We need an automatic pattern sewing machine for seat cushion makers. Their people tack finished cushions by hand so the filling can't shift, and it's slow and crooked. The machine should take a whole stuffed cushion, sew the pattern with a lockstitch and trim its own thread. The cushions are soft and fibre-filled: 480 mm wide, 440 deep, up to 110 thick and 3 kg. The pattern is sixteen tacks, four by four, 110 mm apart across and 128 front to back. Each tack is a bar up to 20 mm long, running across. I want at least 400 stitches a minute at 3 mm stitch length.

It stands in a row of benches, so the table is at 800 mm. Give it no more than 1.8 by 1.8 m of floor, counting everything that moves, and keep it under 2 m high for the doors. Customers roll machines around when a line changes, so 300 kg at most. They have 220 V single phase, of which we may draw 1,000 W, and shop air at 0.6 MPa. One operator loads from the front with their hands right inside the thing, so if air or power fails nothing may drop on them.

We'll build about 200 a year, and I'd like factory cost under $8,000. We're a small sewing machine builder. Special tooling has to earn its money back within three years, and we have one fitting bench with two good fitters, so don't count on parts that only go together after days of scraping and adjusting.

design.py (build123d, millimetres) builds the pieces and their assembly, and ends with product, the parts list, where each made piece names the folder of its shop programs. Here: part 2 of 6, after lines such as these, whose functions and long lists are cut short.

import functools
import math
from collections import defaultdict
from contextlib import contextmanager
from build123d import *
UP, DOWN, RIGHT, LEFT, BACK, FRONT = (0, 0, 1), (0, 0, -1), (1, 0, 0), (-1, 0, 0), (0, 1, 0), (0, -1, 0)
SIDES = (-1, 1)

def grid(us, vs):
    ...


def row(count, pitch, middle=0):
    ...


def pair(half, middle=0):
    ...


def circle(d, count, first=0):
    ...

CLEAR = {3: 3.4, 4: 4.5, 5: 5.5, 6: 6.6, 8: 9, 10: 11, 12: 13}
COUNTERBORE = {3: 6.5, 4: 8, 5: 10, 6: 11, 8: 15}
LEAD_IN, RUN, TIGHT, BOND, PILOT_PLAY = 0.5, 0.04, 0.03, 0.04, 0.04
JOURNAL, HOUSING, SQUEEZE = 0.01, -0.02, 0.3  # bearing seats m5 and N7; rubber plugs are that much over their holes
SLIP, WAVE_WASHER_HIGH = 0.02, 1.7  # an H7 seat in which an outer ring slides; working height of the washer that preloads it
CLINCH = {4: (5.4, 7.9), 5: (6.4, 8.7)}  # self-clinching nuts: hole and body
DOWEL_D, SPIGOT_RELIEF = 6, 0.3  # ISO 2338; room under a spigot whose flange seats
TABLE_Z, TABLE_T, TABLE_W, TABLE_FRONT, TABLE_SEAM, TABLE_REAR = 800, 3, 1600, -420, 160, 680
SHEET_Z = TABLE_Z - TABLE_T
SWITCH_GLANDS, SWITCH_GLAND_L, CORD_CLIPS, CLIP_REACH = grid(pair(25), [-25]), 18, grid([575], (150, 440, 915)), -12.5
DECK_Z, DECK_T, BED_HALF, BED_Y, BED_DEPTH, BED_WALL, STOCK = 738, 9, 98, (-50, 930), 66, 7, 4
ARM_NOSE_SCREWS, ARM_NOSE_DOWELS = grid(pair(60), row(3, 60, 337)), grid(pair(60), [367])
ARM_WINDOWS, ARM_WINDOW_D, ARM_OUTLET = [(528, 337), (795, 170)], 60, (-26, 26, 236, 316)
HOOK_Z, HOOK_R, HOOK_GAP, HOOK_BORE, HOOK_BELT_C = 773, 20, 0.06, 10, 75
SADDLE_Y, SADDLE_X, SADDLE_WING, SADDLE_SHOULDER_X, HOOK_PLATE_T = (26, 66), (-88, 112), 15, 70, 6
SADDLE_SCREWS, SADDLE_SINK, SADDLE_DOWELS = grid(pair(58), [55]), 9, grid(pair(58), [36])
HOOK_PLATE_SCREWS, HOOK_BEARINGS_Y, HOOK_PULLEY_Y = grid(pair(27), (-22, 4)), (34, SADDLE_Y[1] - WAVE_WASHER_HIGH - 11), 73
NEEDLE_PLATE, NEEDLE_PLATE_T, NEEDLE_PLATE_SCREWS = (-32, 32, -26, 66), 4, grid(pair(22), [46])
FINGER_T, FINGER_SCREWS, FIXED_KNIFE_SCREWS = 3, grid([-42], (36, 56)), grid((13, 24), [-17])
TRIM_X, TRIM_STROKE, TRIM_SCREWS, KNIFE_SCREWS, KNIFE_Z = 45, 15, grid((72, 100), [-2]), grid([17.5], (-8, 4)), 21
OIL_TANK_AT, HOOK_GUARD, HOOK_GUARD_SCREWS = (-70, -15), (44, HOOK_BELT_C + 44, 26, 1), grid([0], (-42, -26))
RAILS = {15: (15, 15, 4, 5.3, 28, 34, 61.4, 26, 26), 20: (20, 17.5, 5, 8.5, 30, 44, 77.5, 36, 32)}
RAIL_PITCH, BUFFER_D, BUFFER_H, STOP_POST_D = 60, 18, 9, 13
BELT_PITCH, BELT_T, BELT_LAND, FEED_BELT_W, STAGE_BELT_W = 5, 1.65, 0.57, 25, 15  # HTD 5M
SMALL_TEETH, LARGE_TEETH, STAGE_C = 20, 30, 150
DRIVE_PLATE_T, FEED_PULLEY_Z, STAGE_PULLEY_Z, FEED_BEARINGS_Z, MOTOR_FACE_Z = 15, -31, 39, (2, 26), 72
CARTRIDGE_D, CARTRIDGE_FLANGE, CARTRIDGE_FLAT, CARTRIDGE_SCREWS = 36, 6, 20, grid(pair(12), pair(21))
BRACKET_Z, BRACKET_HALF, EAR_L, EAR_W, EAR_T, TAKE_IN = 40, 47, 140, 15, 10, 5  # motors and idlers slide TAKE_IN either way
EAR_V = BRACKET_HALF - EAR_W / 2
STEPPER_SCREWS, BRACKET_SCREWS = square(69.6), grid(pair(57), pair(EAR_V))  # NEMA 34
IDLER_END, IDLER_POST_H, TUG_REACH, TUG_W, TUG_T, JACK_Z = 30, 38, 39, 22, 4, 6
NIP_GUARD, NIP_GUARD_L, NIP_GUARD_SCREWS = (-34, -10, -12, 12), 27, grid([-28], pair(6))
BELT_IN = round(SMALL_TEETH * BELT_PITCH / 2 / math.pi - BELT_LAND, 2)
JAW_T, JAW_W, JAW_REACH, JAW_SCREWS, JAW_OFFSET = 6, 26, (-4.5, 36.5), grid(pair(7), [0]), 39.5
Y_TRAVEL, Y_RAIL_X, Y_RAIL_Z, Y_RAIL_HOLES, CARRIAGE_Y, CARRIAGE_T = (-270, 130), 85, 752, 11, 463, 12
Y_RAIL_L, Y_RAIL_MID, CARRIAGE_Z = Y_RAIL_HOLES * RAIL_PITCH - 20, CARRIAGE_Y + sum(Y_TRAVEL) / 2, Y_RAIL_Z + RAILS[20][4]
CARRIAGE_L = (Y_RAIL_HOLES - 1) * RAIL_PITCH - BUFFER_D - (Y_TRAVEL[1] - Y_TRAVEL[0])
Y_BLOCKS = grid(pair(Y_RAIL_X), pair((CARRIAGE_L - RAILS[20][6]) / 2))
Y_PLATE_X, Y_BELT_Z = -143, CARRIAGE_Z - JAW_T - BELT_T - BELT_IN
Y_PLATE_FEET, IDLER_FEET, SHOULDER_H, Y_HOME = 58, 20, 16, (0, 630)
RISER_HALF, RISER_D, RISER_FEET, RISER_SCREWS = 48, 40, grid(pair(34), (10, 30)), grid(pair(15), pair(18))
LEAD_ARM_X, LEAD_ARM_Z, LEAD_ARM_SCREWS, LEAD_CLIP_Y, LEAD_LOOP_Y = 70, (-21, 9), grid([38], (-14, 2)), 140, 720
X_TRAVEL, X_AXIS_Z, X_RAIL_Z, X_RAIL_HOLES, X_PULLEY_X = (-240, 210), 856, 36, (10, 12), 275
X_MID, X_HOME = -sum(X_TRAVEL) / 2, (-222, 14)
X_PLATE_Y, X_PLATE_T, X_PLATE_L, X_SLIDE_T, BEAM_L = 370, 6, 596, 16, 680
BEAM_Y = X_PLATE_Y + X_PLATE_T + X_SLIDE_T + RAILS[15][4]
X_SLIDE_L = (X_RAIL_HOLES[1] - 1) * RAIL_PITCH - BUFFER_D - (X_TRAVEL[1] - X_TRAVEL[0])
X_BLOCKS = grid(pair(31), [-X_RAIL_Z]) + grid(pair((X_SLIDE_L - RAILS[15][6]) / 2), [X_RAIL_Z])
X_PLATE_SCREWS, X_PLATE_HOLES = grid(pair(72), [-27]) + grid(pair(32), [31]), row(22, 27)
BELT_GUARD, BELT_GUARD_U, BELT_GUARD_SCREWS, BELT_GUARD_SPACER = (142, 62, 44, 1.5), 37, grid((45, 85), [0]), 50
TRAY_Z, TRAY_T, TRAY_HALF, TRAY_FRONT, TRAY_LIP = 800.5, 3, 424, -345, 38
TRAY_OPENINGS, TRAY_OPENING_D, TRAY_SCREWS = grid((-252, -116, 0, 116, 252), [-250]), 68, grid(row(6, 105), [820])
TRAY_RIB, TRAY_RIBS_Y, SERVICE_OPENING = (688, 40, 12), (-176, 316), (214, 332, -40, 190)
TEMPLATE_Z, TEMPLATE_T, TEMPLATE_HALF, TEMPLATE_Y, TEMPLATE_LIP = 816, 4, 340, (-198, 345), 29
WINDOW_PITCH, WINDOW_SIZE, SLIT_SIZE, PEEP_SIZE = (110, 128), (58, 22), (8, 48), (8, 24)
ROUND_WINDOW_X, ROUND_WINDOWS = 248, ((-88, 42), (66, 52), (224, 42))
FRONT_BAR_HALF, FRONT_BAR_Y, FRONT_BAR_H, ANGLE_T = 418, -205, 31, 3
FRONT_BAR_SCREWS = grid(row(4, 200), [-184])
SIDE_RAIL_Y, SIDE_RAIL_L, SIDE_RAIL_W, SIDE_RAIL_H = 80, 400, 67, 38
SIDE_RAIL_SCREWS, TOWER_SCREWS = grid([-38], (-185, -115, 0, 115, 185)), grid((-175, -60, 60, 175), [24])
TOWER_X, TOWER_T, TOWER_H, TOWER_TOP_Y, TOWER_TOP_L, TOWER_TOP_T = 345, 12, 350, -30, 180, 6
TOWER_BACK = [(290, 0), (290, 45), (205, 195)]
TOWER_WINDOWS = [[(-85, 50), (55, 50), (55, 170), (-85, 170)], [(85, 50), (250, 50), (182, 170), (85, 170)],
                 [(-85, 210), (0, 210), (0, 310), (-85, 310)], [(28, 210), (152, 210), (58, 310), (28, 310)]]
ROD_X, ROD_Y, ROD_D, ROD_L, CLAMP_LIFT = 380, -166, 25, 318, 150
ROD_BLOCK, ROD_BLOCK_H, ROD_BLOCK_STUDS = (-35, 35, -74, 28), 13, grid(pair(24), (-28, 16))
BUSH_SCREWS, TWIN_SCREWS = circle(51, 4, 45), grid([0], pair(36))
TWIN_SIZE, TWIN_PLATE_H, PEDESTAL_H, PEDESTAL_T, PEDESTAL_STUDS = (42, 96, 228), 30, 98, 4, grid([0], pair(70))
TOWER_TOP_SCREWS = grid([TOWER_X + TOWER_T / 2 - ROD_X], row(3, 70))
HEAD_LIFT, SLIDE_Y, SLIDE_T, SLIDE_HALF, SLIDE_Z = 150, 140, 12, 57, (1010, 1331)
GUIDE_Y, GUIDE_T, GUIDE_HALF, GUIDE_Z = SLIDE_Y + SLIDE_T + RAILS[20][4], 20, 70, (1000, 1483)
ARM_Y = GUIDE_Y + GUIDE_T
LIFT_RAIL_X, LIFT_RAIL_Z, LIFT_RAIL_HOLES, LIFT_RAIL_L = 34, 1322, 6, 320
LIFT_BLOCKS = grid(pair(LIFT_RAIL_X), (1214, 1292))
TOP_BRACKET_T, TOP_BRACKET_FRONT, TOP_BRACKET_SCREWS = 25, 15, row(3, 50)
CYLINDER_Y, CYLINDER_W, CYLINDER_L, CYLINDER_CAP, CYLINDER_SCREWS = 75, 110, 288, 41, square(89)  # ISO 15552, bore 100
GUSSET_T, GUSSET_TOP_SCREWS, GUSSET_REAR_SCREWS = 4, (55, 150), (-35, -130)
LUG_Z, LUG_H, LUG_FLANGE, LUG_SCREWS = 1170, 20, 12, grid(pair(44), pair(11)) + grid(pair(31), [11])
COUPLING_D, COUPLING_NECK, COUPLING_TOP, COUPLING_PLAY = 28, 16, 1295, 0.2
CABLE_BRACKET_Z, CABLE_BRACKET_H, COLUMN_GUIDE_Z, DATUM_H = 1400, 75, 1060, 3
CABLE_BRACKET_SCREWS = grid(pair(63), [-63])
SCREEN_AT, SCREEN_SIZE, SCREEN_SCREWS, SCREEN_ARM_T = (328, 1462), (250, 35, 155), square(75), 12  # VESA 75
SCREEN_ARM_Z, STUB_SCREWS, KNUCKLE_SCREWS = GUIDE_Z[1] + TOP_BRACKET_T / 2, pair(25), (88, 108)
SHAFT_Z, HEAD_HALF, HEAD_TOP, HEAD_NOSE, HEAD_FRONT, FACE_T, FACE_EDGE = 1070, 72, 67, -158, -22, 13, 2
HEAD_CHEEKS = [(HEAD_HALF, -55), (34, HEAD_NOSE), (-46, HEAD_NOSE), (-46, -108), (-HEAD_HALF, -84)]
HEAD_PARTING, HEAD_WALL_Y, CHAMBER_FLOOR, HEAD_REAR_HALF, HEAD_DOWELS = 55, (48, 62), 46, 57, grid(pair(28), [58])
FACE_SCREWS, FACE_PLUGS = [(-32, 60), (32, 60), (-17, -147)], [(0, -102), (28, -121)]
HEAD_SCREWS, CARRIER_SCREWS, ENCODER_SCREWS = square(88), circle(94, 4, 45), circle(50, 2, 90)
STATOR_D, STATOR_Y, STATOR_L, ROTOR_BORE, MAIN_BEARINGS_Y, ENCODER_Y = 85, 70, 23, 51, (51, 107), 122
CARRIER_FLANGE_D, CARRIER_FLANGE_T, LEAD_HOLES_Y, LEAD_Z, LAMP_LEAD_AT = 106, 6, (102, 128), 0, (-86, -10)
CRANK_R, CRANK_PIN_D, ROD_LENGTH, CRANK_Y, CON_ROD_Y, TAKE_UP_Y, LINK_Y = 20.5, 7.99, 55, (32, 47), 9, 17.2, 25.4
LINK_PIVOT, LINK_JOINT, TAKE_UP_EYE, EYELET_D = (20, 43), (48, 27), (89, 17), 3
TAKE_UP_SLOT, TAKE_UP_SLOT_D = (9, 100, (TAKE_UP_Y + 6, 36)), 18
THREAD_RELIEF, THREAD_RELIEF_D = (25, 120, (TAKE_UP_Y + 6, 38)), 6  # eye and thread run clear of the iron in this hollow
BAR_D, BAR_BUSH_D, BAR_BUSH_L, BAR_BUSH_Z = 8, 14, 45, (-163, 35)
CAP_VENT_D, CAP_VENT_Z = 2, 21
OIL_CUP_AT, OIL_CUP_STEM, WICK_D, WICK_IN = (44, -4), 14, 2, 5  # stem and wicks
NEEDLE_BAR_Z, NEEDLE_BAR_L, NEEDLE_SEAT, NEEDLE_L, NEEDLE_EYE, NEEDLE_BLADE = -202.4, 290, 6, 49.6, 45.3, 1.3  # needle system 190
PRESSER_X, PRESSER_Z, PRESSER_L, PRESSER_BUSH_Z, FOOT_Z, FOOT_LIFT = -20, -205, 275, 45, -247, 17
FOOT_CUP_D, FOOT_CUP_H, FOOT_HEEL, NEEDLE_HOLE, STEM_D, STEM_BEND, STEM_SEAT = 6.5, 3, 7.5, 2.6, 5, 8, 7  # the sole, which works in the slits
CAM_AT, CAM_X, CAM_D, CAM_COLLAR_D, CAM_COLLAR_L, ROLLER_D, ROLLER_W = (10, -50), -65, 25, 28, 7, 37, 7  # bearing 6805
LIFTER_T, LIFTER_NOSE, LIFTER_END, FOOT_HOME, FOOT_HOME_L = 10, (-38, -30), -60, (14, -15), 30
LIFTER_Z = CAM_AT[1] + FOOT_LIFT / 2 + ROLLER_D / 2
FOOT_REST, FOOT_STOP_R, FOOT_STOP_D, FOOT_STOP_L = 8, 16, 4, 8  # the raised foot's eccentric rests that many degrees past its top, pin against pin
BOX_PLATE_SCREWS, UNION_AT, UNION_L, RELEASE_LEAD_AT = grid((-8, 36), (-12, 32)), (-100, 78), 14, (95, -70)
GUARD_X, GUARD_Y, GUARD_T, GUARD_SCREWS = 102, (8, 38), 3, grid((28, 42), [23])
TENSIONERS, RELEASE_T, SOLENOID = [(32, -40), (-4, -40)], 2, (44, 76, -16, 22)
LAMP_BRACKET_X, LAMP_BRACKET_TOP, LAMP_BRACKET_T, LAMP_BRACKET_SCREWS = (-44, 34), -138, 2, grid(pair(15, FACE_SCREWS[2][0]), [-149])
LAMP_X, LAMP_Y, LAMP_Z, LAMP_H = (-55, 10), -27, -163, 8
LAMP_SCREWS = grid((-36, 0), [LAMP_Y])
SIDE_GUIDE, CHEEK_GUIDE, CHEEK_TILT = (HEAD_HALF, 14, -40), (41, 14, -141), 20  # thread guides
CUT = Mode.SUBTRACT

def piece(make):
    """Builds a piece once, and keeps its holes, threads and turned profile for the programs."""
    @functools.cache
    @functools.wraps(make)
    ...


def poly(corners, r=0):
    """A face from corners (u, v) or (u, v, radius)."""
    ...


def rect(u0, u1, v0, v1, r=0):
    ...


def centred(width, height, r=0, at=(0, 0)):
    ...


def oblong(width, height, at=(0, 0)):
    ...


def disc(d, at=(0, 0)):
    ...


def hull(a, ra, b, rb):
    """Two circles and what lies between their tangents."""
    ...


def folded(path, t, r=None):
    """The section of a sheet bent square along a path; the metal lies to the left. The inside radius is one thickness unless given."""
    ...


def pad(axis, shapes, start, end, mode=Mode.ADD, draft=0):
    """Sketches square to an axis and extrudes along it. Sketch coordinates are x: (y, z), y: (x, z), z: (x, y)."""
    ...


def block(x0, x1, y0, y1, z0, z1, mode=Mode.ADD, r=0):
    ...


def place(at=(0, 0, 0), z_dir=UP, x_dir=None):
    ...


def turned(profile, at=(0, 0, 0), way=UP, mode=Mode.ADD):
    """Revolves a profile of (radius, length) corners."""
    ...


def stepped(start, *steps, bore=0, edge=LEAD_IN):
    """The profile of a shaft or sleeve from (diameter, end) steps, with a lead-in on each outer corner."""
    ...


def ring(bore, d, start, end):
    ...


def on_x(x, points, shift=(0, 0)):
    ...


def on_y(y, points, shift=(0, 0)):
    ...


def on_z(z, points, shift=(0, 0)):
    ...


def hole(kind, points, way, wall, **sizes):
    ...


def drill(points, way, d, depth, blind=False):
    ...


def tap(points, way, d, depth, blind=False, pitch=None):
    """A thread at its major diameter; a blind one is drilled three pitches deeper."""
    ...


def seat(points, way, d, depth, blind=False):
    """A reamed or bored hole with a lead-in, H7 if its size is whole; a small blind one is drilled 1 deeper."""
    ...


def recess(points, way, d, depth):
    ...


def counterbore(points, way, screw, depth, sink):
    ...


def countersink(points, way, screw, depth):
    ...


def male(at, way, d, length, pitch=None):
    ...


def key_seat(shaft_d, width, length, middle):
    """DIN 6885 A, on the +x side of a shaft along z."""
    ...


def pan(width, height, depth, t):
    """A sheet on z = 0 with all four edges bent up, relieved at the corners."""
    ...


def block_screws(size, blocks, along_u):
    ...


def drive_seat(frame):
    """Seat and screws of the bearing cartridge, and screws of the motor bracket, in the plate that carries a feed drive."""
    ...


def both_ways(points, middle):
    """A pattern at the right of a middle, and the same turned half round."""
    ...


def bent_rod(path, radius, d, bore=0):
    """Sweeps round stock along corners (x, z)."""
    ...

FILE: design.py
# ---------------------------------------------------------------- hook module; z counts from the hook shaft
@piece
def make_hook_saddle():
    """Carries the needle plate and, on a shoulder at each side, the work plate, so that the two stay flush under the clamp."""
    (left, right), (front, rear), sole, top = SADDLE_X, SADDLE_Y, DECK_Z - HOOK_Z, TABLE_Z - NEEDLE_PLATE_T - HOOK_Z
    shoulder = SHEET_Z - HOOK_Z
    trough = [(SADDLE_SHOULDER_X, shoulder, 0), (SADDLE_SHOULDER_X, SADDLE_WING, 5.5), (29, SADDLE_WING, 5.5), (29, top, 0)]
    with BuildPart() as saddle:
        pad("y", poly([(left, sole), (right, sole), (right, shoulder), *trough, *[(-x, z, r) for x, z, r in trough[::-1]], (left, shoulder)]), front, rear)
        seat([(0, rear, 0)], FRONT, 35 + SLIP, rear - HOOK_BEARINGS_Y[0], blind=True)
        seat([(0, front, 0)], BACK, 26, HOOK_BEARINGS_Y[0] - front)
        tap(on_y(rear, HOOK_PLATE_SCREWS), FRONT, 5, 12, blind=True)
        tap(on_y(front, TRIM_SCREWS), BACK, 3, 10, blind=True)
        counterbore(on_z(SADDLE_WING, SADDLE_SCREWS), DOWN, 6, SADDLE_WING - sole, SADDLE_SINK)
        tap(on_z(top, NEEDLE_PLATE_SCREWS), DOWN, 4, 10, blind=True)
        tap(on_z(SADDLE_WING, FINGER_SCREWS), DOWN, 4, 10, blind=True)
        seat(on_z(sole, SADDLE_DOWELS), UP, DOWEL_D, 10, blind=True)
    return saddle.part


@piece
def make_hook_shaft():
    first, second = HOOK_BEARINGS_Y
    with BuildPart() as shaft:
        turned(stepped(14.5, (HOOK_BORE - 0.02, 25.5), (15 + JOURNAL, first + 11), (20, second), (15 + JOURNAL, HOOK_PULLEY_Y), (13.98, HOOK_PULLEY_Y + 20)))
        key_seat(14, 5, 16, HOOK_PULLEY_Y + 10)
    return shaft.part


SERVO_SCREWS = circle(70, 4, 45)  # 60 flange


@piece
def make_hook_motor_plate():
    with BuildPart() as plate:
        block(-36, 36, -HOOK_BELT_C - 36, 21, 0, HOOK_PLATE_T, r=6)
        drill([(0, 0, 0)], UP, 29, HOOK_PLATE_T)
        drill([(0, -HOOK_BELT_C, 0)], UP, 50.5, HOOK_PLATE_T)
        pad("z", [oblong(6, 9, at) for at in HOOK_PLATE_SCREWS], 0, HOOK_PLATE_T, CUT)  # slots tension the belt
        tap(on_z(0, SERVO_SCREWS, (0, -HOOK_BELT_C)), UP, 5, HOOK_PLATE_T)
        tap(on_z(0, HOOK_GUARD_SCREWS), UP, 4, HOOK_PLATE_T)
    return plate.part


@piece
def make_hook_guard():
    with BuildPart() as guard:
        pan(*HOOK_GUARD)
        drill(on_z(0, HOOK_GUARD_SCREWS, (0, HOOK_BELT_C / 2)), UP, CLEAR[4], HOOK_GUARD[3])
    return guard.part


@piece
def make_needle_plate(stock=0):
    with BuildPart() as plate:
        block(*NEEDLE_PLATE, -stock, NEEDLE_PLATE_T + stock, r=6)
        drill([(0, 0, NEEDLE_PLATE_T)], DOWN, NEEDLE_HOLE, NEEDLE_PLATE_T)
        countersink(on_z(NEEDLE_PLATE_T, NEEDLE_PLATE_SCREWS), DOWN, 4, NEEDLE_PLATE_T)
        tap(on_z(NEEDLE_PLATE_T, FIXED_KNIFE_SCREWS), DOWN, 3, NEEDLE_PLATE_T)
    return plate.part


@piece
def make_basket_finger():
    with BuildPart() as finger:
        pad("z", poly([(-49, 64, 2), (-49, -17, 6), (1.5, -17, 2), (1.5, -2.6, 0.5), (-1.5, -2.6, 0.5), (-1.5, -8, 1), (-35, -8, 4), (-35, 64, 2)]), 0, FINGER_T)
        drill(on_z(0, FINGER_SCREWS), UP, CLEAR[4], FINGER_T)
    return finger.part


KNIFE_T, KNIFE_EDGE_X, KNIFE_BEVEL, BARB_EDGE, BARB_BEVEL = 1, 7, 25, [(12, -0.8), (12, 6)], 60


@piece
def make_fixed_knife():
    run = KNIFE_T / math.tan(math.radians(KNIFE_BEVEL))
    with BuildPart() as knife:
        pad("y", poly([(KNIFE_EDGE_X, 0), (30, 0), (30, KNIFE_T), (KNIFE_EDGE_X + run, KNIFE_T)]), -23, 5)
        drill(on_z(0, FIXED_KNIFE_SCREWS), UP, CLEAR[3], KNIFE_T)
    return knife.part


@piece
def make_moving_knife():
    heel, (start, end) = TRIM_X - 8, (Vector(p) for p in on_z(KNIFE_Z + KNIFE_T, BARB_EDGE))
    blade = [(4, -1), (12, -5), (heel - 8, -5, 2), (heel - 8, 10, 1), (heel, 10), (heel, 25), (20, 25, 2), (20, -2.5, 1), (12, -2.5, 0.5), (12, 4), (10.5, 4)]  # its barb draws the threads to the fixed edge
    with BuildPart() as knife:
        pad("y", folded([(0, KNIFE_Z), (heel - KNIFE_T, KNIFE_Z), (heel - KNIFE_T, -14)], KNIFE_T, 2), -5, 25)
        pad("z", poly(blade), -14, KNIFE_Z + KNIFE_T, Mode.INTERSECT)
        with BuildSketch(Plane(origin=start, x_dir=(end - start).rotate(Axis.Z, 90), z_dir=end - start)):
            Polygon((0, 0), (-0.2, 0), (-0.2, -KNIFE_T), (KNIFE_T / math.tan(math.radians(BARB_BEVEL)), -KNIFE_T), align=None)
        extrude(amount=(end - start).length, mode=CUT)
        drill(on_x(heel, KNIFE_SCREWS), LEFT, CLEAR[3], KNIFE_T)
    return knife.part


# ---------------------------------------------------------------- feed
@piece
def make_feed_shaft():
    first, second = FEED_BEARINGS_Z
    with BuildPart() as shaft:
        turned(stepped(FEED_PULLEY_Z, (11.98, first - 2), (12 + JOURNAL, first + 8), (16, second), (12 + JOURNAL, second + 10), (11.98, STAGE_PULLEY_Z + 20)))
        key_seat(12, 4, 16, FEED_PULLEY_Z + 14)
        key_seat(12, 4, 16, STAGE_PULLEY_Z + 10)
    return shaft.part


@piece
def make_bearing_cartridge():
    mouth, floor, flange, spigot = FEED_BEARINGS_Z[0], FEED_BEARINGS_Z[1] + 8, DRIVE_PLATE_T + CARTRIDGE_FLANGE, CARTRIDGE_D - PILOT_PLAY
    outside, bore = stepped(mouth, (spigot, DRIVE_PLATE_T), (60, flange), (CARTRIDGE_D, floor + 3))[1:-1], (28 + HOUSING) / 2
    with BuildPart() as cartridge:
        turned([(bore + LEAD_IN, mouth), *outside, (12, floor + 3), (12, floor), (bore, floor), (bore, mouth + LEAD_IN)])
        block(-30, -CARTRIDGE_FLAT, -30, 30, mouth, flange, CUT)  # a flat clears the bed
        drill(on_z(flange, CARTRIDGE_SCREWS), DOWN, CLEAR[5], CARTRIDGE_FLANGE)
    return cartridge.part


@piece
def make_motor_bracket():
    height = MOTOR_FACE_Z - BRACKET_Z
    with BuildPart() as bracket:
        pad("z", centred(90, 2 * BRACKET_HALF, 4), EAR_T, height)
        block(-45, 45, -28, 28, 0, height - 10, CUT)
        pad("z", [centred(EAR_L, EAR_W, 4, (0, v)) for v in pair(EAR_V)], 0, EAR_T)
        pad("z", [oblong(CLEAR[6] + 2 * TAKE_IN, CLEAR[6], at) for at in BRACKET_SCREWS], 0, EAR_T, CUT)  # slots beside the motor tension the belt
        seat([(0, 0, height)], DOWN, 73, 3, blind=True)  # NEMA 34 pilot
        pad("z", disc(42), 0, height, CUT)
        tap(on_z(height, STEPPER_SCREWS), DOWN, 6, 14, blind=True)
    return bracket.part


@piece
def make_idler_tug():
    """Lies under the nut of an idler's axle; its jack screw bears on the end of the plate and draws the belt taut."""
    with BuildPart() as tug:
        pad("y", folded([(-12, DRIVE_PLATE_T), (TUG_REACH, DRIVE_PLATE_T), (TUG_REACH, -1)], TUG_T), *pair(TUG_W / 2))
        drill([(0, 0, DRIVE_PLATE_T)], UP, CLEAR[8], TUG_T)
        tap([(TUG_REACH + TUG_T, 0, JACK_Z)], LEFT, 5, TUG_T)
    return tug.part


@piece
def make_nip_guard():
    """Fills the room between the runs of the X belt where they meet a pulley."""
    with BuildPart() as guard:
        block(*NIP_GUARD, 0, -NIP_GUARD_L, r=2)
        pad("z", disc(39), 0, -NIP_GUARD_L, CUT)
        drill(on_z(0, NIP_GUARD_SCREWS), DOWN, CLEAR[4], NIP_GUARD_L)
    return guard.part


def stop_post(size):
    """Carries a buffer. Its spigot stands in a rail's last counterbore and its shoulder on the rail, so that the screw only pulls."""
    screw, sink = RAILS[size][2:4]
    with BuildPart() as post:
        turned(stepped(0.5 - sink, (COUNTERBORE[screw] - 0.1, 0), (STOP_POST_D, BUFFER_H), bore=CLEAR[screw], edge=0.3))
    return post.part


@piece
def make_x_stop_post():
    return stop_post(15)


@piece
def make_y_stop_post():
    return stop_post(20)


@piece
def make_toothed_jaw():
    with BuildPart() as jaw:
        block(*pair(JAW_W / 2), *JAW_REACH, 0, JAW_T)
        pad("z", [oblong(3.2, 34, (u, JAW_REACH[1] - 12)) for u in row(5, BELT_PITCH)], JAW_T - 2.2, JAW_T, CUT)
        drill(on_z(JAW_T, JAW_SCREWS), DOWN, CLEAR[4], JAW_T)
    return jaw.part


@piece
def make_plain_jaw():
    with BuildPart() as jaw:
        block(*pair(JAW_W / 2), *JAW_REACH, 0, JAW_T)
        block(*pair(JAW_W / 2), JAW_REACH[0], 6, -BELT_T, 0)
        drill(on_z(JAW_T, JAW_SCREWS), DOWN, CLEAR[4], JAW_T + BELT_T)
    return jaw.part


@piece
def make_y_drive_plate():
    axle, half, toe = Y_BELT_Z - DECK_Z, BRACKET_HALF, Y_PLATE_FEET + 9
    drive, (low, top) = place((0, 0, axle), LEFT, UP), pair(EAR_L / 2 + TAKE_IN, axle + STAGE_C)
    with BuildPart() as plate:
        pad("x", poly([(-toe, 0), (toe, 0), (toe, SHOULDER_H), (half, SHOULDER_H, 4.5), (half, top, 6), (-half, top, 6), (-half, SHOULDER_H, 4.5), (-toe, SHOULDER_H)]), -DRIVE_PLATE_T, 0)
        pad("x", [rect(*pair(EAR_W / 2, v), low, top, 6) for v in pair(EAR_V)], -DRIVE_PLATE_T, -BRACKET_Z)
        drill(on_z(0, grid([-DRIVE_PLATE_T / 2], pair(Y_PLATE_FEET))), UP, CLEAR[6], SHOULDER_H)
        drive_seat(drive)
    return plate.part


@piece
def make_y_idler_post():
    with BuildPart() as post:
        pad("x", rect(*pair(IDLER_END), 0, IDLER_POST_H, 2), -DRIVE_PLATE_T, 0)
        pad("x", oblong(CLEAR[8] + 2 * TAKE_IN, CLEAR[8], (0, Y_BELT_Z - DECK_Z)), -DRIVE_PLATE_T, 0, CUT)  # the slot tensions the belt
        drill(on_z(0, grid([-DRIVE_PLATE_T / 2], pair(IDLER_FEET))), UP, CLEAR[6], IDLER_POST_H)
    return post.part


RISER_Y = BEAM_Y + BRACKET_Z
Y_JAW_SCREWS = [(Y_PLATE_X + JAW_OFFSET, u) for u, _ in JAW_SCREWS]


@piece
def make_y_carriage():
    with BuildPart() as carriage:
        pad("z", centred(2 * Y_RAIL_X + 50, CARRIAGE_L - 20, 6), 0, CARRIAGE_T)
        counterbore(on_z(CARRIAGE_T, block_screws(20, Y_BLOCKS, False)), DOWN, 5, CARRIAGE_T, 5.5)
        drill(on_z(CARRIAGE_T, RISER_FEET, (0, RISER_Y - CARRIAGE_Y)), DOWN, CLEAR[6], CARRIAGE_T)
        counterbore(on_z(CARRIAGE_T, Y_JAW_SCREWS), DOWN, 4, CARRIAGE_T, 5.5)
    return carriage.part


@piece
def make_riser():
    sole = CARRIAGE_Z + CARRIAGE_T - X_AXIS_Z
    with BuildPart() as riser:
        block(*pair(RISER_HALF), 0, RISER_D, sole, 36)
        counterbore(on_y(RISER_D, RISER_SCREWS), FRONT, 8, RISER_D, 9)
        tap(on_z(sole, RISER_FEET), UP, 6, 15, blind=True)
        tap(on_y(RISER_D, LEAD_ARM_SCREWS), FRONT, 5, 11, blind=True)
    return riser.part


@piece
def make_lead_arm():
    with BuildPart() as arm:
        pad("z", folded([(LEAD_ARM_SCREWS[0][0] - 10, 0), (LEAD_ARM_X, 0), (LEAD_ARM_X, LEAD_CLIP_Y + 12)], ANGLE_T), *LEAD_ARM_Z)
        drill(on_y(0, LEAD_ARM_SCREWS), BACK, CLEAR[5], ANGLE_T)
        drill([(LEAD_ARM_X, LEAD_CLIP_Y, CLIP_REACH)], LEFT, CLEAR[5], ANGLE_T)
    return arm.part


def x_rail_screws():
    return [p for count, z in zip(X_RAIL_HOLES, pair(X_RAIL_Z)) for p in grid(row(count, RAIL_PITCH), [z])]


@piece
def make_x_beam():
    half, waist, channel = BEAM_L / 2, X_PULLEY_X + IDLER_END, BRACKET_HALF - EAR_W
    with BuildPart() as beam:
        pad("y", poly([(-waist, -48), (waist, -48), (waist, 20, 8), (half, 20), (half, BRACKET_HALF), (-half, BRACKET_HALF), (-half, 20), (-waist, 20, 8)], 2), 0, BRACKET_Z)
        pad("y", [rect(*sorted((side * RISER_HALF, side * BEAM_L)), *pair(channel), 10) for side in SIDES], DRIVE_PLATE_T, BRACKET_Z, CUT)  # a rib stays behind each rail
        pad("y", oblong(CLEAR[8] + 2 * TAKE_IN, CLEAR[8], (-X_PULLEY_X, 0)), 0, DRIVE_PLATE_T, CUT)  # the slot tensions the belt
        drive_seat(place((X_PULLEY_X, 0, 0), BACK, LEFT))
        tap(on_y(DRIVE_PLATE_T, [(X_PULLEY_X - u, v) for u, v in BELT_GUARD_SCREWS]), FRONT, 5, DRIVE_PLATE_T)
        tap(on_y(DRIVE_PLATE_T, both_ways([(X_PULLEY_X + u, v) for u, v in NIP_GUARD_SCREWS], (0, 0))), FRONT, 4, DRIVE_PLATE_T)
        tap(on_y(0, x_rail_screws()), BACK, 4, 13, blind=True)
        tap(on_y(BRACKET_Z, RISER_SCREWS), FRONT, 8, 18, blind=True)
        tap(on_y(DRIVE_PLATE_T, [X_HOME]), FRONT, 8, DRIVE_PLATE_T, pitch=1)
    return beam.part


@piece
def make_belt_guard():
    length, width, depth, t = BELT_GUARD
    with BuildPart() as guard:
        pan(*BELT_GUARD)
        block(length / 2 - 10, length, -width, width, 0, depth, CUT)  # open toward the motor bracket
        drill(on_z(0, BELT_GUARD_SCREWS, (-BELT_GUARD_U, 0)), UP, CLEAR[5], t)
    return guard.part


@piece
def make_x_slide():
    jaw_seat = BELT_IN - JAW_T
    with BuildPart() as slide:
        pad("y", centred(X_SLIDE_L - 15, 109, 4), 0, X_SLIDE_T)
        block(*pair(X_SLIDE_L / 2), 9, X_SLIDE_T, -19, 19, CUT)  # the pulleys pass in this channel
        pad("y", rect(-20, 20, jaw_seat, 70, 5), 0, X_SLIDE_T, CUT)
        counterbore(on_y(0, block_screws(15, X_BLOCKS, True)), BACK, 4, X_SLIDE_T, 4.5)
        tap(on_y(0, X_PLATE_SCREWS), BACK, 6, X_SLIDE_T)
        drill(on_y(0, TRAY_SCREWS[2:4], (-X_MID, -X_AXIS_Z)), BACK, CLEAR[6], 3, blind=True)  # room for the tips of the tray's screws
        tap(on_z(jaw_seat, JAW_SCREWS, (0, -JAW_REACH[0])), DOWN, 4, 13, blind=True)
    return slide.part


@piece
def make_x_plate():
    with BuildPart() as plate:
        pad("y", rect(*pair(X_PLATE_L / 2), -51, 40, 3), 0, X_PLATE_T)
        drill(on_y(0, grid(X_PLATE_HOLES, (-4, 17))), BACK, 10, X_PLATE_T)
        tap(on_y(0, TRAY_SCREWS, (0, -X_AXIS_Z)), BACK, 6, X_PLATE_T)
        countersink(on_y(0, X_PLATE_SCREWS, (X_MID, 0)), BACK, 6, X_PLATE_T)
    return plate.part


# ---------------------------------------------------------------- clamp
def sewing_windows():
    """The pattern that template and tray share. The foot enters each window, slit and short slot; the outermost slits and the round holes show the cushion's edge."""
    across, along = WINDOW_PITCH
    rows = row(4, along, along / 2)
    return ([oblong(*WINDOW_SIZE, at) for at in grid(row(4, across), rows)] + [oblong(*SLIT_SIZE, at) for at in grid(row(5, across), rows)]
            + [oblong(*PEEP_SIZE, at) for at in grid(row(4, across), row(3, along, along / 2))] + [disc(d, (x, y)) for x in pair(ROUND_WINDOW_X) for y, d in ROUND_WINDOWS])


TRAY_STUDS = {"block": [(x + u, ROD_Y + v) for x in pair(ROD_X) for u, v in ROD_BLOCK_STUDS],
              "pedestal": [(x + u, TOWER_TOP_Y + v) for x in pair(ROD_X) for u, v in PEDESTAL_STUDS]}


@piece
def make_tray():
    flat_end = X_PLATE_Y - 2 * TRAY_T - 2
    with BuildPart() as tray:
        pad("y", folded([(-TRAY_HALF, TRAY_LIP), (-TRAY_HALF, 0), (TRAY_HALF, 0), (TRAY_HALF, TRAY_LIP)], TRAY_T), TRAY_FRONT, flat_end)
        pad("x", poly([(TRAY_FRONT, 0), (flat_end, 0), (flat_end, TRAY_LIP, 12), (TRAY_FRONT, TRAY_LIP, 12)]), *pair(TRAY_HALF), Mode.INTERSECT)
        pad("x", folded([(flat_end, 0), (X_PLATE_Y, 0), (X_PLATE_Y, 32)], TRAY_T), *pair(TRAY_HALF - 3 * TRAY_T))
        pad("z", sewing_windows() + [disc(TRAY_OPENING_D, at) for at in TRAY_OPENINGS], 0, TRAY_T, CUT)
        block(*SERVICE_OPENING, 0, TRAY_T, CUT, r=10)  # the feed parks it over hatch and needle plate
        drill(on_z(0, TRAY_STUDS["block"] + TRAY_STUDS["pedestal"]), UP, 5, TRAY_T)
        drill(on_y(X_PLATE_Y, TRAY_SCREWS, (0, -TRAY_Z)), FRONT, CLEAR[6], TRAY_T)
    return tray.part


@piece
def make_tray_rib():
    """Carries the clamp's force across the tray, and locates the cushion. It is plug-welded through holes that also clear the front bar's screws."""
    length, width, height = TRAY_RIB
    with BuildPart() as rib:
        pad("x", centred(width, height), *pair(length / 2))
        drill(on_z(height / 2, FRONT_BAR_SCREWS, (0, -TRAY_RIBS_Y[0])), DOWN, 13, height)
    return rib.part


@piece
def make_template():
    front, rear = TEMPLATE_Y
    with BuildPart() as template:
        pad("x", folded([(front, 0), (rear, 0), (rear, TEMPLATE_LIP)], TEMPLATE_T), *pair(TEMPLATE_HALF))
        pad("z", sewing_windows(), 0, TEMPLATE_T, CUT)
        drill(on_z(0, template_screws()), UP, CLEAR[5], TEMPLATE_T)
    return template.part


def template_screws():
    return FRONT_BAR_SCREWS + both_ways([(TOWER_X + u, v) for u, v in SIDE_RAIL_SCREWS], (0, SIDE_RAIL_Y))


@piece
def make_front_bar():
    bush_y = ROD_Y - FRONT_BAR_Y
    with BuildPart() as bar:
        pad("x", folded([(0, FRONT_BAR_H), (0, 0), (bush_y + 36, 0)], ANGLE_T), *pair(FRONT_BAR_HALF))
        block(*pair(ROD_X - 50), 33, 100, 0, ANGLE_T, CUT, r=12)
        drill(on_z(0, FRONT_BAR_SCREWS, (0, -FRONT_BAR_Y)), UP, CLEAR[5], ANGLE_T)
        for x in pair(ROD_X):
            drill([(x, bush_y, 0)], UP, ROD_D + 3, ANGLE_T)
            drill(on_z(0, BUSH_SCREWS, (x, bush_y)), UP, CLINCH[5][0], ANGLE_T)
    return bar.part


@piece
def make_side_rail():
    with BuildPart() as rail:
        pad("y", folded([(-SIDE_RAIL_W, 0), (0, 0), (0, SIDE_RAIL_H)], ANGLE_T), *pair(SIDE_RAIL_L / 2))
        drill(on_z(0, SIDE_RAIL_SCREWS + grid([SIDE_RAIL_SCREWS[0][0]], pair(58))), UP, CLEAR[5], ANGLE_T)
        drill(on_x(0, TOWER_SCREWS), LEFT, CLEAR[5], ANGLE_T)
    return rail.part


@piece
def make_tower():
    front, rear = pair(TOWER_TOP_L / 2, TOWER_TOP_Y)
    with BuildPart() as tower:
        pad("x", poly([(front, 0), *TOWER_BACK, (rear, TOWER_H), (front, TOWER_H)]), *pair(TOWER_T / 2))
        pad("x", [poly(window, 10) for window in TOWER_WINDOWS], *pair(TOWER_T / 2), CUT)
        tap(on_x(TOWER_T / 2, TOWER_SCREWS, (SIDE_RAIL_Y, 0)), LEFT, 5, TOWER_T)
        tap([(0, TOWER_TOP_Y + v, TOWER_H) for _, v in TOWER_TOP_SCREWS], DOWN, 4, 12, blind=True)
    return tower.part


@piece
def make_tower_top():
    with BuildPart() as top:
        block(TOWER_X - ROD_X, TWIN_SIZE[0] / 2, *pair(TOWER_TOP_L / 2), 0, TOWER_TOP_T, r=2)
        drill(on_z(TOWER_TOP_T, TWIN_SCREWS), DOWN, CLEAR[8], TOWER_TOP_T)
        countersink(on_z(TOWER_TOP_T, TOWER_TOP_SCREWS), DOWN, 4, TOWER_TOP_T)
    return top.part


@piece
def make_rod_block():
    with BuildPart() as base:
        block(*ROD_BLOCK, 0, ROD_BLOCK_H, r=2)
        seat([(0, 0, ROD_BLOCK_H)], DOWN, ROD_D, ROD_BLOCK_H)
        drill(on_z(ROD_BLOCK_H, ROD_BLOCK_STUDS), DOWN, CLEAR[5], ROD_BLOCK_H)
        recess(on_z(ROD_BLOCK_H, ROD_BLOCK_STUDS), DOWN, 15, 9)
        drill([(0, ROD_BLOCK[2], ROD_BLOCK_H / 2)], BACK, CLEAR[6], -ROD_BLOCK[2] - 28, blind=True)
        tap([(0, -28, ROD_BLOCK_H / 2)], BACK, 6, 17)
    return base.part


@piece
def make_guide_rod():
    with BuildPart() as rod:
        turned(stepped(0, (ROD_D, ROD_L), edge=1))
    return rod.part


@piece
def make_cylinder_pedestal():
    half, toe, under = TWIN_SIZE[1] / 2 + PEDESTAL_T, PEDESTAL_STUDS[1][1] + 10, PEDESTAL_H - PEDESTAL_T
    with BuildPart() as pedestal:
        pad("x", folded([(-toe, 0), (-half, 0), (-half, under), (half, under), (half, 0), (toe, 0)], PEDESTAL_T), *pair(TWIN_SIZE[0] / 2))
        drill(on_z(0, PEDESTAL_STUDS), UP, CLEAR[5], PEDESTAL_T)
        drill(on_z(under, TWIN_SCREWS), UP, CLEAR[8], PEDESTAL_T)
    return pedestal.part

# ---------------------------------------------------------------- head lift
@piece
def make_guide_plate():
    low, high = GUIDE_Z
    with BuildPart() as plate:
        block(*pair(GUIDE_HALF), 0, GUIDE_T, 0, high - low)
        block(*pair(LIFT_RAIL_X - RAILS[20][0] / 2), -DATUM_H, 0, 0, high - low)  # both rails lie against this land
        tap(on_y(0, grid(pair(LIFT_RAIL_X), row(LIFT_RAIL_HOLES, RAIL_PITCH, LIFT_RAIL_Z - low))), BACK, 5, GUIDE_T)
        drill(on_y(0, ARM_NOSE_SCREWS, (0, DECK_Z - low)), BACK, CLEAR[8], GUIDE_T)
        seat(on_y(0, ARM_NOSE_DOWELS, (0, DECK_Z - low)), BACK, DOWEL_D, GUIDE_T)
        drill(on_y(0, CABLE_BRACKET_SCREWS, (0, CABLE_BRACKET_Z - low)), BACK, CLEAR[6], GUIDE_T)
        tap([(GUIDE_HALF, GUIDE_T / 2, COLUMN_GUIDE_Z - low)], LEFT, 4, 10, blind=True)
        tap(on_z(high - low, grid(TOP_BRACKET_SCREWS, [GUIDE_T / 2])), DOWN, 8, 18, blind=True)
        for side in SIDES:
            tap(on_x(side * GUIDE_HALF, grid([GUIDE_T / 2], GUSSET_REAR_SCREWS), (0, high - low)), (-side, 0, 0), 6, 14, blind=True)
    return plate.part


@piece
def make_cylinder_bracket():
    with BuildPart() as bracket:
        block(*pair(GUIDE_HALF), TOP_BRACKET_FRONT, ARM_Y, 0, TOP_BRACKET_T, r=2)
        seat([(0, CYLINDER_Y, TOP_BRACKET_T)], DOWN, 55, TOP_BRACKET_T)  # ISO 15552 centring collar
        drill(on_z(TOP_BRACKET_T, CYLINDER_SCREWS, (0, CYLINDER_Y)), DOWN, CLEAR[10], TOP_BRACKET_T)
        counterbore(on_z(TOP_BRACKET_T, grid(TOP_BRACKET_SCREWS, [GUIDE_Y + GUIDE_T / 2])), DOWN, 8, TOP_BRACKET_T, 9)
        tap(on_y(ARM_Y, grid(STUB_SCREWS, [TOP_BRACKET_T / 2])), FRONT, 6, 16, blind=True)
        for side in SIDES:
            tap(on_x(side * GUIDE_HALF, grid(GUSSET_TOP_SCREWS, [TOP_BRACKET_T / 2])), (-side, 0, 0), 6, 14, blind=True)
    return bracket.part


GUSSET_SCREWS = grid(GUSSET_TOP_SCREWS, [TOP_BRACKET_T / 2]) + grid([GUIDE_Y + GUIDE_T / 2], GUSSET_REAR_SCREWS)


@piece
def make_gusset():
    with BuildPart() as gusset:
        pad("x", poly([(40, TOP_BRACKET_T - 1), (40, 0), (GUIDE_Y - 4, -145), (ARM_Y, -145), (ARM_Y, TOP_BRACKET_T - 1)], 3), *pair(GUSSET_T / 2))
        drill(on_x(GUSSET_T / 2, GUSSET_SCREWS), LEFT, CLEAR[6], GUSSET_T)
    return gusset.part


@piece
def make_head_slide():
    (low, high), flank = (z - SHAFT_Z for z in SLIDE_Z), LIFT_RAIL_X - RAILS[20][5] / 2
    with BuildPart() as slide:
        pad("y", rect(*pair(SLIDE_HALF), low, high, 2), 0, SLIDE_T)
        block(-flank, flank - 1, SLIDE_T, SLIDE_T + DATUM_H, low, high)  # the left blocks lie against this land
        counterbore(on_y(0, block_screws(20, LIFT_BLOCKS, False), (0, -SHAFT_Z)), BACK, 5, SLIDE_T, 5.5)
        drill(on_y(0, HEAD_SCREWS), BACK, CLEAR[8], SLIDE_T)
        seat(on_y(0, HEAD_DOWELS), BACK, DOWEL_D, SLIDE_T)
        tap(on_y(0, LUG_SCREWS, (0, LUG_Z - SHAFT_Z)), BACK, 6, SLIDE_T)
    return slide.part


@piece
def make_lift_lug():
    rod = CYLINDER_Y - SLIDE_Y
    with BuildPart() as lug:
        block(-53, 53, -LUG_FLANGE, 0, -19, 19)
        pad("z", poly([(-30, 0), (-30, -LUG_FLANGE), (-20, -LUG_FLANGE, 5.5), (-20, rod - 22, 4), (20, rod - 22, 4), (20, -LUG_FLANGE, 5.5), (30, -LUG_FLANGE), (30, 0)]), *pair(LUG_H / 2))
        pad("z", oblong(60, COUPLING_NECK + 2, (21, rod)), *pair(LUG_H / 2), CUT)  # the coupling floats in this slot
        drill(on_y(0, LUG_SCREWS), FRONT, CLEAR[6], LUG_FLANGE)
    return lug.part


@piece
def make_rod_coupling():
    top = COUPLING_TOP - LUG_Z
    with BuildPart() as coupling:
        turned(stepped(-LUG_H / 2 - 10, (COUPLING_D, -LUG_H / 2), (COUPLING_NECK, LUG_H / 2 + COUPLING_PLAY), (COUPLING_D, top), edge=0))
        drill([(COUPLING_D / 2, 0, top / 2)], LEFT, 8.2, COUPLING_D)  # a tommy bar turns it to set the head's height
        tap([(0, 0, top)], DOWN, 20, 31, blind=True, pitch=1.5)
    return coupling.part


@piece
def make_cable_bracket():
    with BuildPart() as bracket:
        pad("x", folded([(ARM_OUTLET[3] + 14, 0), (ARM_Y, 0), (ARM_Y, -CABLE_BRACKET_H)], ANGLE_T), *pair(GUIDE_HALF + 2))
        block(*pair(GUIDE_HALF + 2), ARM_Y - 20, ARM_OUTLET[3] + 14, -CABLE_BRACKET_H, 0, Mode.INTERSECT, r=15)
        block(*ARM_OUTLET, -ANGLE_T, 0, CUT, r=12)
        drill(on_y(ARM_Y, CABLE_BRACKET_SCREWS), BACK, CLEAR[6], ANGLE_T)
    return bracket.part


@piece
def make_screen_stub():
    with BuildPart() as stub:
        pad("y", rect(STUB_SCREWS[0] - 11, KNUCKLE_SCREWS[1] + 12, -11, 11, 4), 0, SCREEN_ARM_T)
        drill(on_y(0, grid(STUB_SCREWS, [0])), BACK, CLEAR[6], SCREEN_ARM_T)
        tap(on_y(0, grid(KNUCKLE_SCREWS, [0])), BACK, 6, SCREEN_ARM_T)
    return stub.part


@piece
def make_screen_arm():
    x, z, root = SCREEN_AT[0], SCREEN_AT[1] - SCREEN_ARM_Z, KNUCKLE_SCREWS[0] - 10
    with BuildPart() as arm:
        pad("y", poly([(root, -11), (x - 48, -11), (x - 48, z - 48), (x + 48, z - 48), (x + 48, 12), (root, 12)], 5), 0, SCREEN_ARM_T)
        drill(on_y(0, grid(KNUCKLE_SCREWS, [0])), BACK, CLEAR[6], SCREEN_ARM_T)
        drill(on_y(0, SCREEN_SCREWS, (x, z)), BACK, 5, SCREEN_ARM_T)
        drill([(x, 0, z)], BACK, 50, SCREEN_ARM_T)
    return arm.part


# ---------------------------------------------------------------- head; z counts from the main shaft
def nose_core():
    """Hollows the nose from behind, so that it freezes sound; its print stands in the cope."""
    section = poly([(-38, -136), (33, -136), (27, -152), (-38, -152)], 5)
    with BuildPart() as core:
        pad("y", section, HEAD_PARTING, 26, draft=2)
        fillet(core.edges().group_by(Axis.Y)[0], 2.5)
        pad("y", section, HEAD_PARTING, HEAD_PARTING + 35, draft=2)
    return core.part


def head_casting():
    """As cast: parted behind the crank chamber, which opens to the front as the motor chamber does to the rear."""
    side, top, nose, front = HEAD_HALF + STOCK, HEAD_TOP + STOCK, HEAD_NOSE - STOCK, HEAD_FRONT - 3
    outside = [(-side, top), (side, top), (side, -48), (34, nose), (-47, nose), (-47, -109), (-side, -82)]
    chamber = [(-64, 55), (64, 55), (64, -53), (37, -128), (-38, -128), (-38, -104), (-64, -80)]
    with BuildPart() as head:
        pad("y", poly(outside, 14), HEAD_PARTING, front, draft=1.1)
        pad("y", rect(*pair(HEAD_REAR_HALF), -HEAD_REAR_HALF, top, 12), HEAD_PARTING, SLIDE_Y + 3, draft=1.1)
        pad("y", rect(*pair(HEAD_REAR_HALF + 3), -HEAD_REAR_HALF - 3, top - 0.5, 15), HEAD_PARTING, HEAD_PARTING + 4, draft=45)
        room = pad("y", poly(chamber, 9), front, CHAMBER_FLOOR, Mode.PRIVATE, draft=1.5)
        add(room.solid().fillet(3, room.edges().group_by(Axis.Y)[-1]), mode=CUT)
        add(nose_core(), mode=CUT)
        turned([(0, HEAD_WALL_Y[1] + 3), (35, HEAD_WALL_Y[1] + 3, 4), (38, SLIDE_Y + 3), (0, SLIDE_Y + 3)], way=BACK, mode=CUT)
    return head.part


CHEEK_OUT = Vector(RIGHT).rotate(Axis.Y, CHEEK_TILT)


@piece
def make_head_housing():
    floor, wall = SLIDE_Y - CARRIER_FLANGE_T, HEAD_WALL_Y[1]
    with BuildPart() as head:
        add(head_casting())
        block(*pair(HEAD_HALF), HEAD_FRONT, SLIDE_Y, HEAD_NOSE, HEAD_TOP, Mode.INTERSECT)
        # from the rear: carrier, stator and front bearing
        recess([(0, SLIDE_Y, 0)], FRONT, CARRIER_FLANGE_D + 1, CARRIER_FLANGE_T)
        seat([(0, floor, 0)], FRONT, STATOR_D, floor - STATOR_Y, blind=True)
        recess([(0, STATOR_Y, 0)], FRONT, STATOR_D - 4, STATOR_Y - wall)
        seat([(0, wall, 0)], FRONT, 35 + SLIP, 11, blind=True)
        recess([(0, MAIN_BEARINGS_Y[0], 0)], FRONT, 29, MAIN_BEARINGS_Y[0] - CHAMBER_FLOOR + 1)
        tap(on_y(floor, CARRIER_SCREWS), FRONT, 4, 8, blind=True)
        tap(on_y(SLIDE_Y, HEAD_SCREWS), FRONT, 8, 16, blind=True)
        seat(on_y(SLIDE_Y, HEAD_DOWELS), FRONT, DOWEL_D, 10, blind=True)
        # from the front
        tap(on_y(HEAD_FRONT, FACE_SCREWS), BACK, 4, 9, blind=True)
        seat(on_y(CHAMBER_FLOOR, [LINK_PIVOT]), BACK, 8, 14, blind=True)
        for at, d in (((0, 0), 68), (LINK_PIVOT, 14)):  # machined faces behind the crank and under the link post
            recess(on_y(CHAMBER_FLOOR, [at]), BACK, d, HEAD_WALL_Y[0] - CHAMBER_FLOOR)
        # from above and below: the bushes of both bars
        seat(on_z(HEAD_TOP, grid((PRESSER_X, 0), [0])), DOWN, BAR_BUSH_D, 16)
        drill([(0, sum(CRANK_Y) / 2, HEAD_TOP)], DOWN, 14, 17, blind=True)
        tap(on_z(HEAD_TOP, GUARD_SCREWS), DOWN, 4, 8, blind=True)
        tap(on_z(HEAD_TOP, [OIL_CUP_AT]), DOWN, 6, OIL_CUP_STEM)
        seat(on_z(HEAD_NOSE, grid((PRESSER_X, 0), [0])), UP, BAR_BUSH_D, 32)
        # sides: foot drive, motor leads, take-up slot, tensioners
        recess(on_x(-HEAD_HALF, [CAM_AT]), RIGHT, ROLLER_D + FOOT_LIFT + 1, 11)
        tap(on_x(-HEAD_HALF, BOX_PLATE_SCREWS), RIGHT, 4, 11)
        tap(on_x(-HEAD_HALF, [FOOT_HOME]), RIGHT, 8, 11, pitch=1)
        drill(on_x(-HEAD_REAR_HALF, grid(LEAD_HOLES_Y, [LEAD_Z])), RIGHT, 9, 22)
        pad("x", oblong(*TAKE_UP_SLOT), HEAD_HALF - TAKE_UP_SLOT_D, HEAD_HALF, CUT)
        pad("x", oblong(*THREAD_RELIEF), HEAD_HALF - THREAD_RELIEF_D, HEAD_HALF, CUT)
        tap(on_x(HEAD_HALF, TENSIONERS), LEFT, 6, 11)
        tap([SIDE_GUIDE], LEFT, 4, 11)
        tap([CHEEK_GUIDE], -CHEEK_OUT, 4, 9.5, blind=True)
    return head.part


@piece
def make_face_cover():
    with BuildPart() as cover:
        pad("y", poly([(-HEAD_HALF, HEAD_TOP, 12), (HEAD_HALF, HEAD_TOP, 12), *HEAD_CHEEKS], 9), -FACE_T, 0)
        chamfer(cover.edges().group_by(Axis.Y)[0], FACE_EDGE)
        pad("y", oblong(LIFTER_NOSE[1] - LIFTER_NOSE[0] + 0.2, 40, (sum(LIFTER_NOSE) / 2, LIFTER_Z + (LIFTER_T - FOOT_LIFT) / 2)), -7, 0, CUT)  # keeps the presser bar from turning
        counterbore(on_y(-FACE_T, FACE_SCREWS), BACK, 4, FACE_T, 4)
        drill(on_y(-FACE_T, FACE_PLUGS), BACK, 14, FACE_T)
        tap(on_y(-FACE_T, LAMP_BRACKET_SCREWS), BACK, 3, 7, blind=True)
    return cover.part


@piece
def make_lamp_bracket():
    face, shelf = HEAD_FRONT - FACE_T, LAMP_Z + LAMP_BRACKET_T
    with BuildPart() as bracket:
        pad("x", folded([(LAMP_Y + 8, shelf), (face, shelf), (face, LAMP_BRACKET_TOP)], LAMP_BRACKET_T), *LAMP_BRACKET_X)
        drill(on_y(face, LAMP_BRACKET_SCREWS), FRONT, CLEAR[3], LAMP_BRACKET_T)
        drill(on_y(face, FACE_SCREWS[2:]), FRONT, 9, LAMP_BRACKET_T)
        tap(on_z(LAMP_Z, LAMP_SCREWS), UP, 3, LAMP_BRACKET_T)
    return bracket.part


@piece
def make_main_shaft():
    front, rear = MAIN_BEARINGS_Y
    with BuildPart() as shaft:
        turned(stepped(CRANK_Y[0] + 0.5, (11.98, CRANK_Y[1]), (15 + JOURNAL, front + 11), (20, STATOR_Y - 3), (55, STATOR_Y), (ROTOR_BORE - BOND, STATOR_Y + STATOR_L),
                       (20, rear), (15 + JOURNAL, rear + 12), (8, ENCODER_Y + 13)))
        tap([(0, 0, CRANK_Y[0] + 0.5)], UP, 4, 12, blind=True)
        key_seat(12, 4, 10, sum(CRANK_Y) / 2)
    return shaft.part


@piece
def make_bearing_carrier():
    mouth, flange, bore = MAIN_BEARINGS_Y[1], SLIDE_Y - CARRIER_FLANGE_T, (35 + SLIP) / 2
    outside, floor = stepped(mouth, (STATOR_D - PILOT_PLAY, flange), (CARRIER_FLANGE_D, SLIDE_Y - 0.5))[1:-1], mouth + 11 + WAVE_WASHER_HIGH
    with BuildPart() as carrier:
        turned([(bore + LEAD_IN, mouth), *outside, (37, SLIDE_Y - 0.5), (37, ENCODER_Y), (14.5, ENCODER_Y), (14.5, floor), (bore, floor), (bore, mouth + LEAD_IN)])
        countersink(on_z(SLIDE_Y - 0.5, CARRIER_SCREWS), DOWN, 4, CARRIER_FLANGE_T - 0.5)
        tap(on_z(mouth, ENCODER_SCREWS), UP, 3, ENCODER_Y - mouth)
        drill([(-STATOR_D / 2, -LEAD_Z, LEAD_HOLES_Y[1])], RIGHT, 9, 13)
    return carrier.part


@piece
def make_crank():
    front, rear = CRANK_Y
    with BuildPart() as crank:
        pad("y", disc(64), front, rear)
        pad("y", poly([(-40, -40), (40, -40), (40, -12), (13, 2, 7), (10, CRANK_R + 11, 8), (-10, CRANK_R + 11, 8), (-13, 2, 7), (-40, -12)]), front, rear, Mode.INTERSECT)
        pad("y", disc(14, (0, CRANK_R)), LINK_Y - 0.1, front)
        seat([(0, front, 0)], BACK, 12, rear - front)
        seat([(0, LINK_Y - 0.1, CRANK_R)], BACK, 8, rear - LINK_Y + 0.1)
        block(-2, 2, front, rear, 0, 7.8, CUT)  # DIN 6885 keyway
        tap([(0, sum(CRANK_Y) / 2, CRANK_R + 11)], DOWN, 5, 9)
    return crank.part


@piece
def make_crank_pin():
    with BuildPart() as pin:
        turned(stepped(CON_ROD_Y - 2.1, (12, CON_ROD_Y - 0.1), (CRANK_PIN_D, CRANK_Y[1] - 1), edge=0.3))
    return pin.part


@piece
def make_connecting_rod():
    with BuildPart() as rod:
        pad("y", hull((0, 0), 9, (0, -ROD_LENGTH), 7.5), 0, 8)
        pad("y", oblong(7, ROD_LENGTH - 24, (0, -ROD_LENGTH / 2)), 0, 8, CUT)
        seat([(0, 0, 0)], BACK, 12 + HOUSING, 8)
        seat([(0, 0, -ROD_LENGTH)], BACK, 10, 8)
    return rod.part


@piece
def make_take_up_lever():
    hub = (0, CRANK_R)
    with BuildPart() as lever:
        pad("y", [hull(hub, 9, LINK_JOINT, 6), hull(LINK_JOINT, 6, TAKE_UP_EYE, 3)], 4, 8)
        pad("y", disc(18, hub), 0, 4)
        seat(on_y(0, [hub]), BACK, 12 + HOUSING, 8)
        seat(on_y(4, [LINK_JOINT]), BACK, 6 + HOUSING, 4)
        drill(on_y(4, [TAKE_UP_EYE]), BACK, EYELET_D, 4)
    return lever.part


@piece
def make_guide_link():
    with BuildPart() as link:
        pad("y", hull(LINK_PIVOT, 7, LINK_JOINT, 7), 0, 6)
        seat(on_y(0, [LINK_PIVOT, LINK_JOINT]), BACK, 10, 6)
    return link.part


@piece
def make_link_post():
    with BuildPart() as post:
        turned(stepped(LINK_Y + 6.1, (10, HEAD_WALL_Y[0]), (8 - BOND, HEAD_WALL_Y[0] + 10), edge=0.3))
        tap([(0, 0, LINK_Y + 6.1)], UP, 5, 10, blind=True)
    return post.part


@piece
def make_needle_bar():
    with BuildPart() as bar:
        turned(stepped(0, (BAR_D - RUN, NEEDLE_BAR_L)))
        drill([(0, 0, 0)], UP, 2.05, NEEDLE_SEAT, blind=True)
        drill([(2.1, 0, -0.5)], Vector(UP).rotate(Axis.Y, 30), 1.5, 6)  # the last thread guide
        tap([(0, -BAR_D / 2, NEEDLE_SEAT / 2)], BACK, 3, BAR_D / 2)
    return bar.part


@piece
def make_presser_bar():
    with BuildPart() as bar:
        turned(stepped(0, (BAR_D - RUN, PRESSER_L)))
        tap([(0, 0, 0)], UP, STEM_D, STEM_SEAT + 3, blind=True)
    return bar.part


@piece
def make_bar_bush():
    with BuildPart() as bush:
        turned(stepped(0, (BAR_BUSH_D + TIGHT, BAR_BUSH_L), bore=BAR_D))
        drill([(0, -BAR_BUSH_D / 2 - TIGHT, BAR_BUSH_L - WICK_IN)], BACK, WICK_D + 0.2, 4)  # the wick reaches the bar here
    return bush.part


@piece
def make_bar_cap():
    with BuildPart() as cap:
        turned(stepped(0, (20, 18), (16, 28), edge=1))
        drill([(0, 0, 0)], UP, 10, 23, blind=True)
        seat([(0, 0, 0)], UP, BAR_BUSH_D, 14, blind=True)
        drill([(0, 8, CAP_VENT_Z)], FRONT, CAP_VENT_D, 4)  # vents the room over the needle bar to the rear
    return cap.part


@piece
def make_bar_clamp():
    with BuildPart() as clamp:
        turned(stepped(-12, (14, CON_ROD_Y - 0.2), (6 - RUN, CON_ROD_Y + 8), edge=0.3))
        hole("seat", [(0, -7, 0)], BACK, [(BAR_D / 2, 0), (BAR_D / 2, 14)], d=BAR_D, depth=14, blind=False, plain=True)
        tap([(0, 0, -12)], UP, 5, 10)
    return clamp.part


@piece
def make_foot_lifter():
    left, right = LIFTER_NOSE
    plan = [(PRESSER_X + 8, -12), (PRESSER_X + 8, 6), (-46, 6, 3.5), (-46, 23), (LIFTER_END, 23), (LIFTER_END, -12), (left, -12, 3.5), (left, HEAD_FRONT - 6), (right, HEAD_FRONT - 6), (right, -12, 3.5)]
    with BuildPart() as lifter:
        pad("z", poly(plan, 1), 0, LIFTER_T)
        seat([(PRESSER_X, 0, LIFTER_T)], DOWN, BAR_D, LIFTER_T)
        tap([(PRESSER_X, -12, LIFTER_T / 2)], BACK, 5, 10)
    return lifter.part


@piece
def make_foot_cam():
    with BuildPart() as cam:
        turned(stepped(0, (CAM_COLLAR_D, CAM_COLLAR_L), (CAM_D + JOURNAL, CAM_COLLAR_L + ROLLER_W)))
        seat([(0, -FOOT_LIFT / 2, 0)], UP, 5, CAM_COLLAR_L + ROLLER_W)
        tap([(0, -CAM_COLLAR_D / 2, CAM_COLLAR_L / 2)], BACK, 3, CAM_COLLAR_D / 2 - FOOT_LIFT / 2 - 1.5)
        seat([(0, FOOT_STOP_R - FOOT_LIFT / 2, 0)], UP, FOOT_STOP_D, CAM_COLLAR_L, blind=True)  # for the pin that meets the stop
    return cam.part


SPRING_WIRE, SPRING_D, SPRING_COILS, SPRING_FREE = 1.1, 11, 24, 100
SPRING_FITTED = PRESSER_BUSH_Z - LIFTER_Z - LIFTER_T


@piece
def make_presser_spring():
    with BuildPart() as spring:
        turned(ring(SPRING_D - 2 * SPRING_WIRE, SPRING_D, 0, SPRING_FITTED))
    return spring.part


@piece
def make_foot_cup():
    """Narrow enough for the template's slits; the stem stands on its heel, behind the needle bar."""
    with BuildPart() as cup:
        pad("z", hull((0, 0), FOOT_CUP_D / 2, (0, FOOT_HEEL), STEM_D / 2 + 0.25), 0, FOOT_CUP_H)
        hole("countersink", [(0, 0, FOOT_CUP_H)], DOWN, [(2.3, 0), (NEEDLE_HOLE / 2, 1), (NEEDLE_HOLE / 2, FOOT_CUP_H)], d=NEEDLE_HOLE, depth=FOOT_CUP_H, blind=False, head=4.6)
    return cup.part


STEM_WAY = Vector(-PRESSER_X, FOOT_HEEL)
STEM_PATH = [(0, PRESSER_Z + STEM_SEAT - FOOT_Z), (0, 31), (STEM_WAY.length, 24), (STEM_WAY.length, FOOT_CUP_H)]


@piece
def make_foot_stem():
    with BuildPart() as stem:
        bent_rod(STEM_PATH, STEM_BEND, STEM_D)
        male(on_y(0, STEM_PATH)[0], DOWN, STEM_D, 12)
    return stem.part
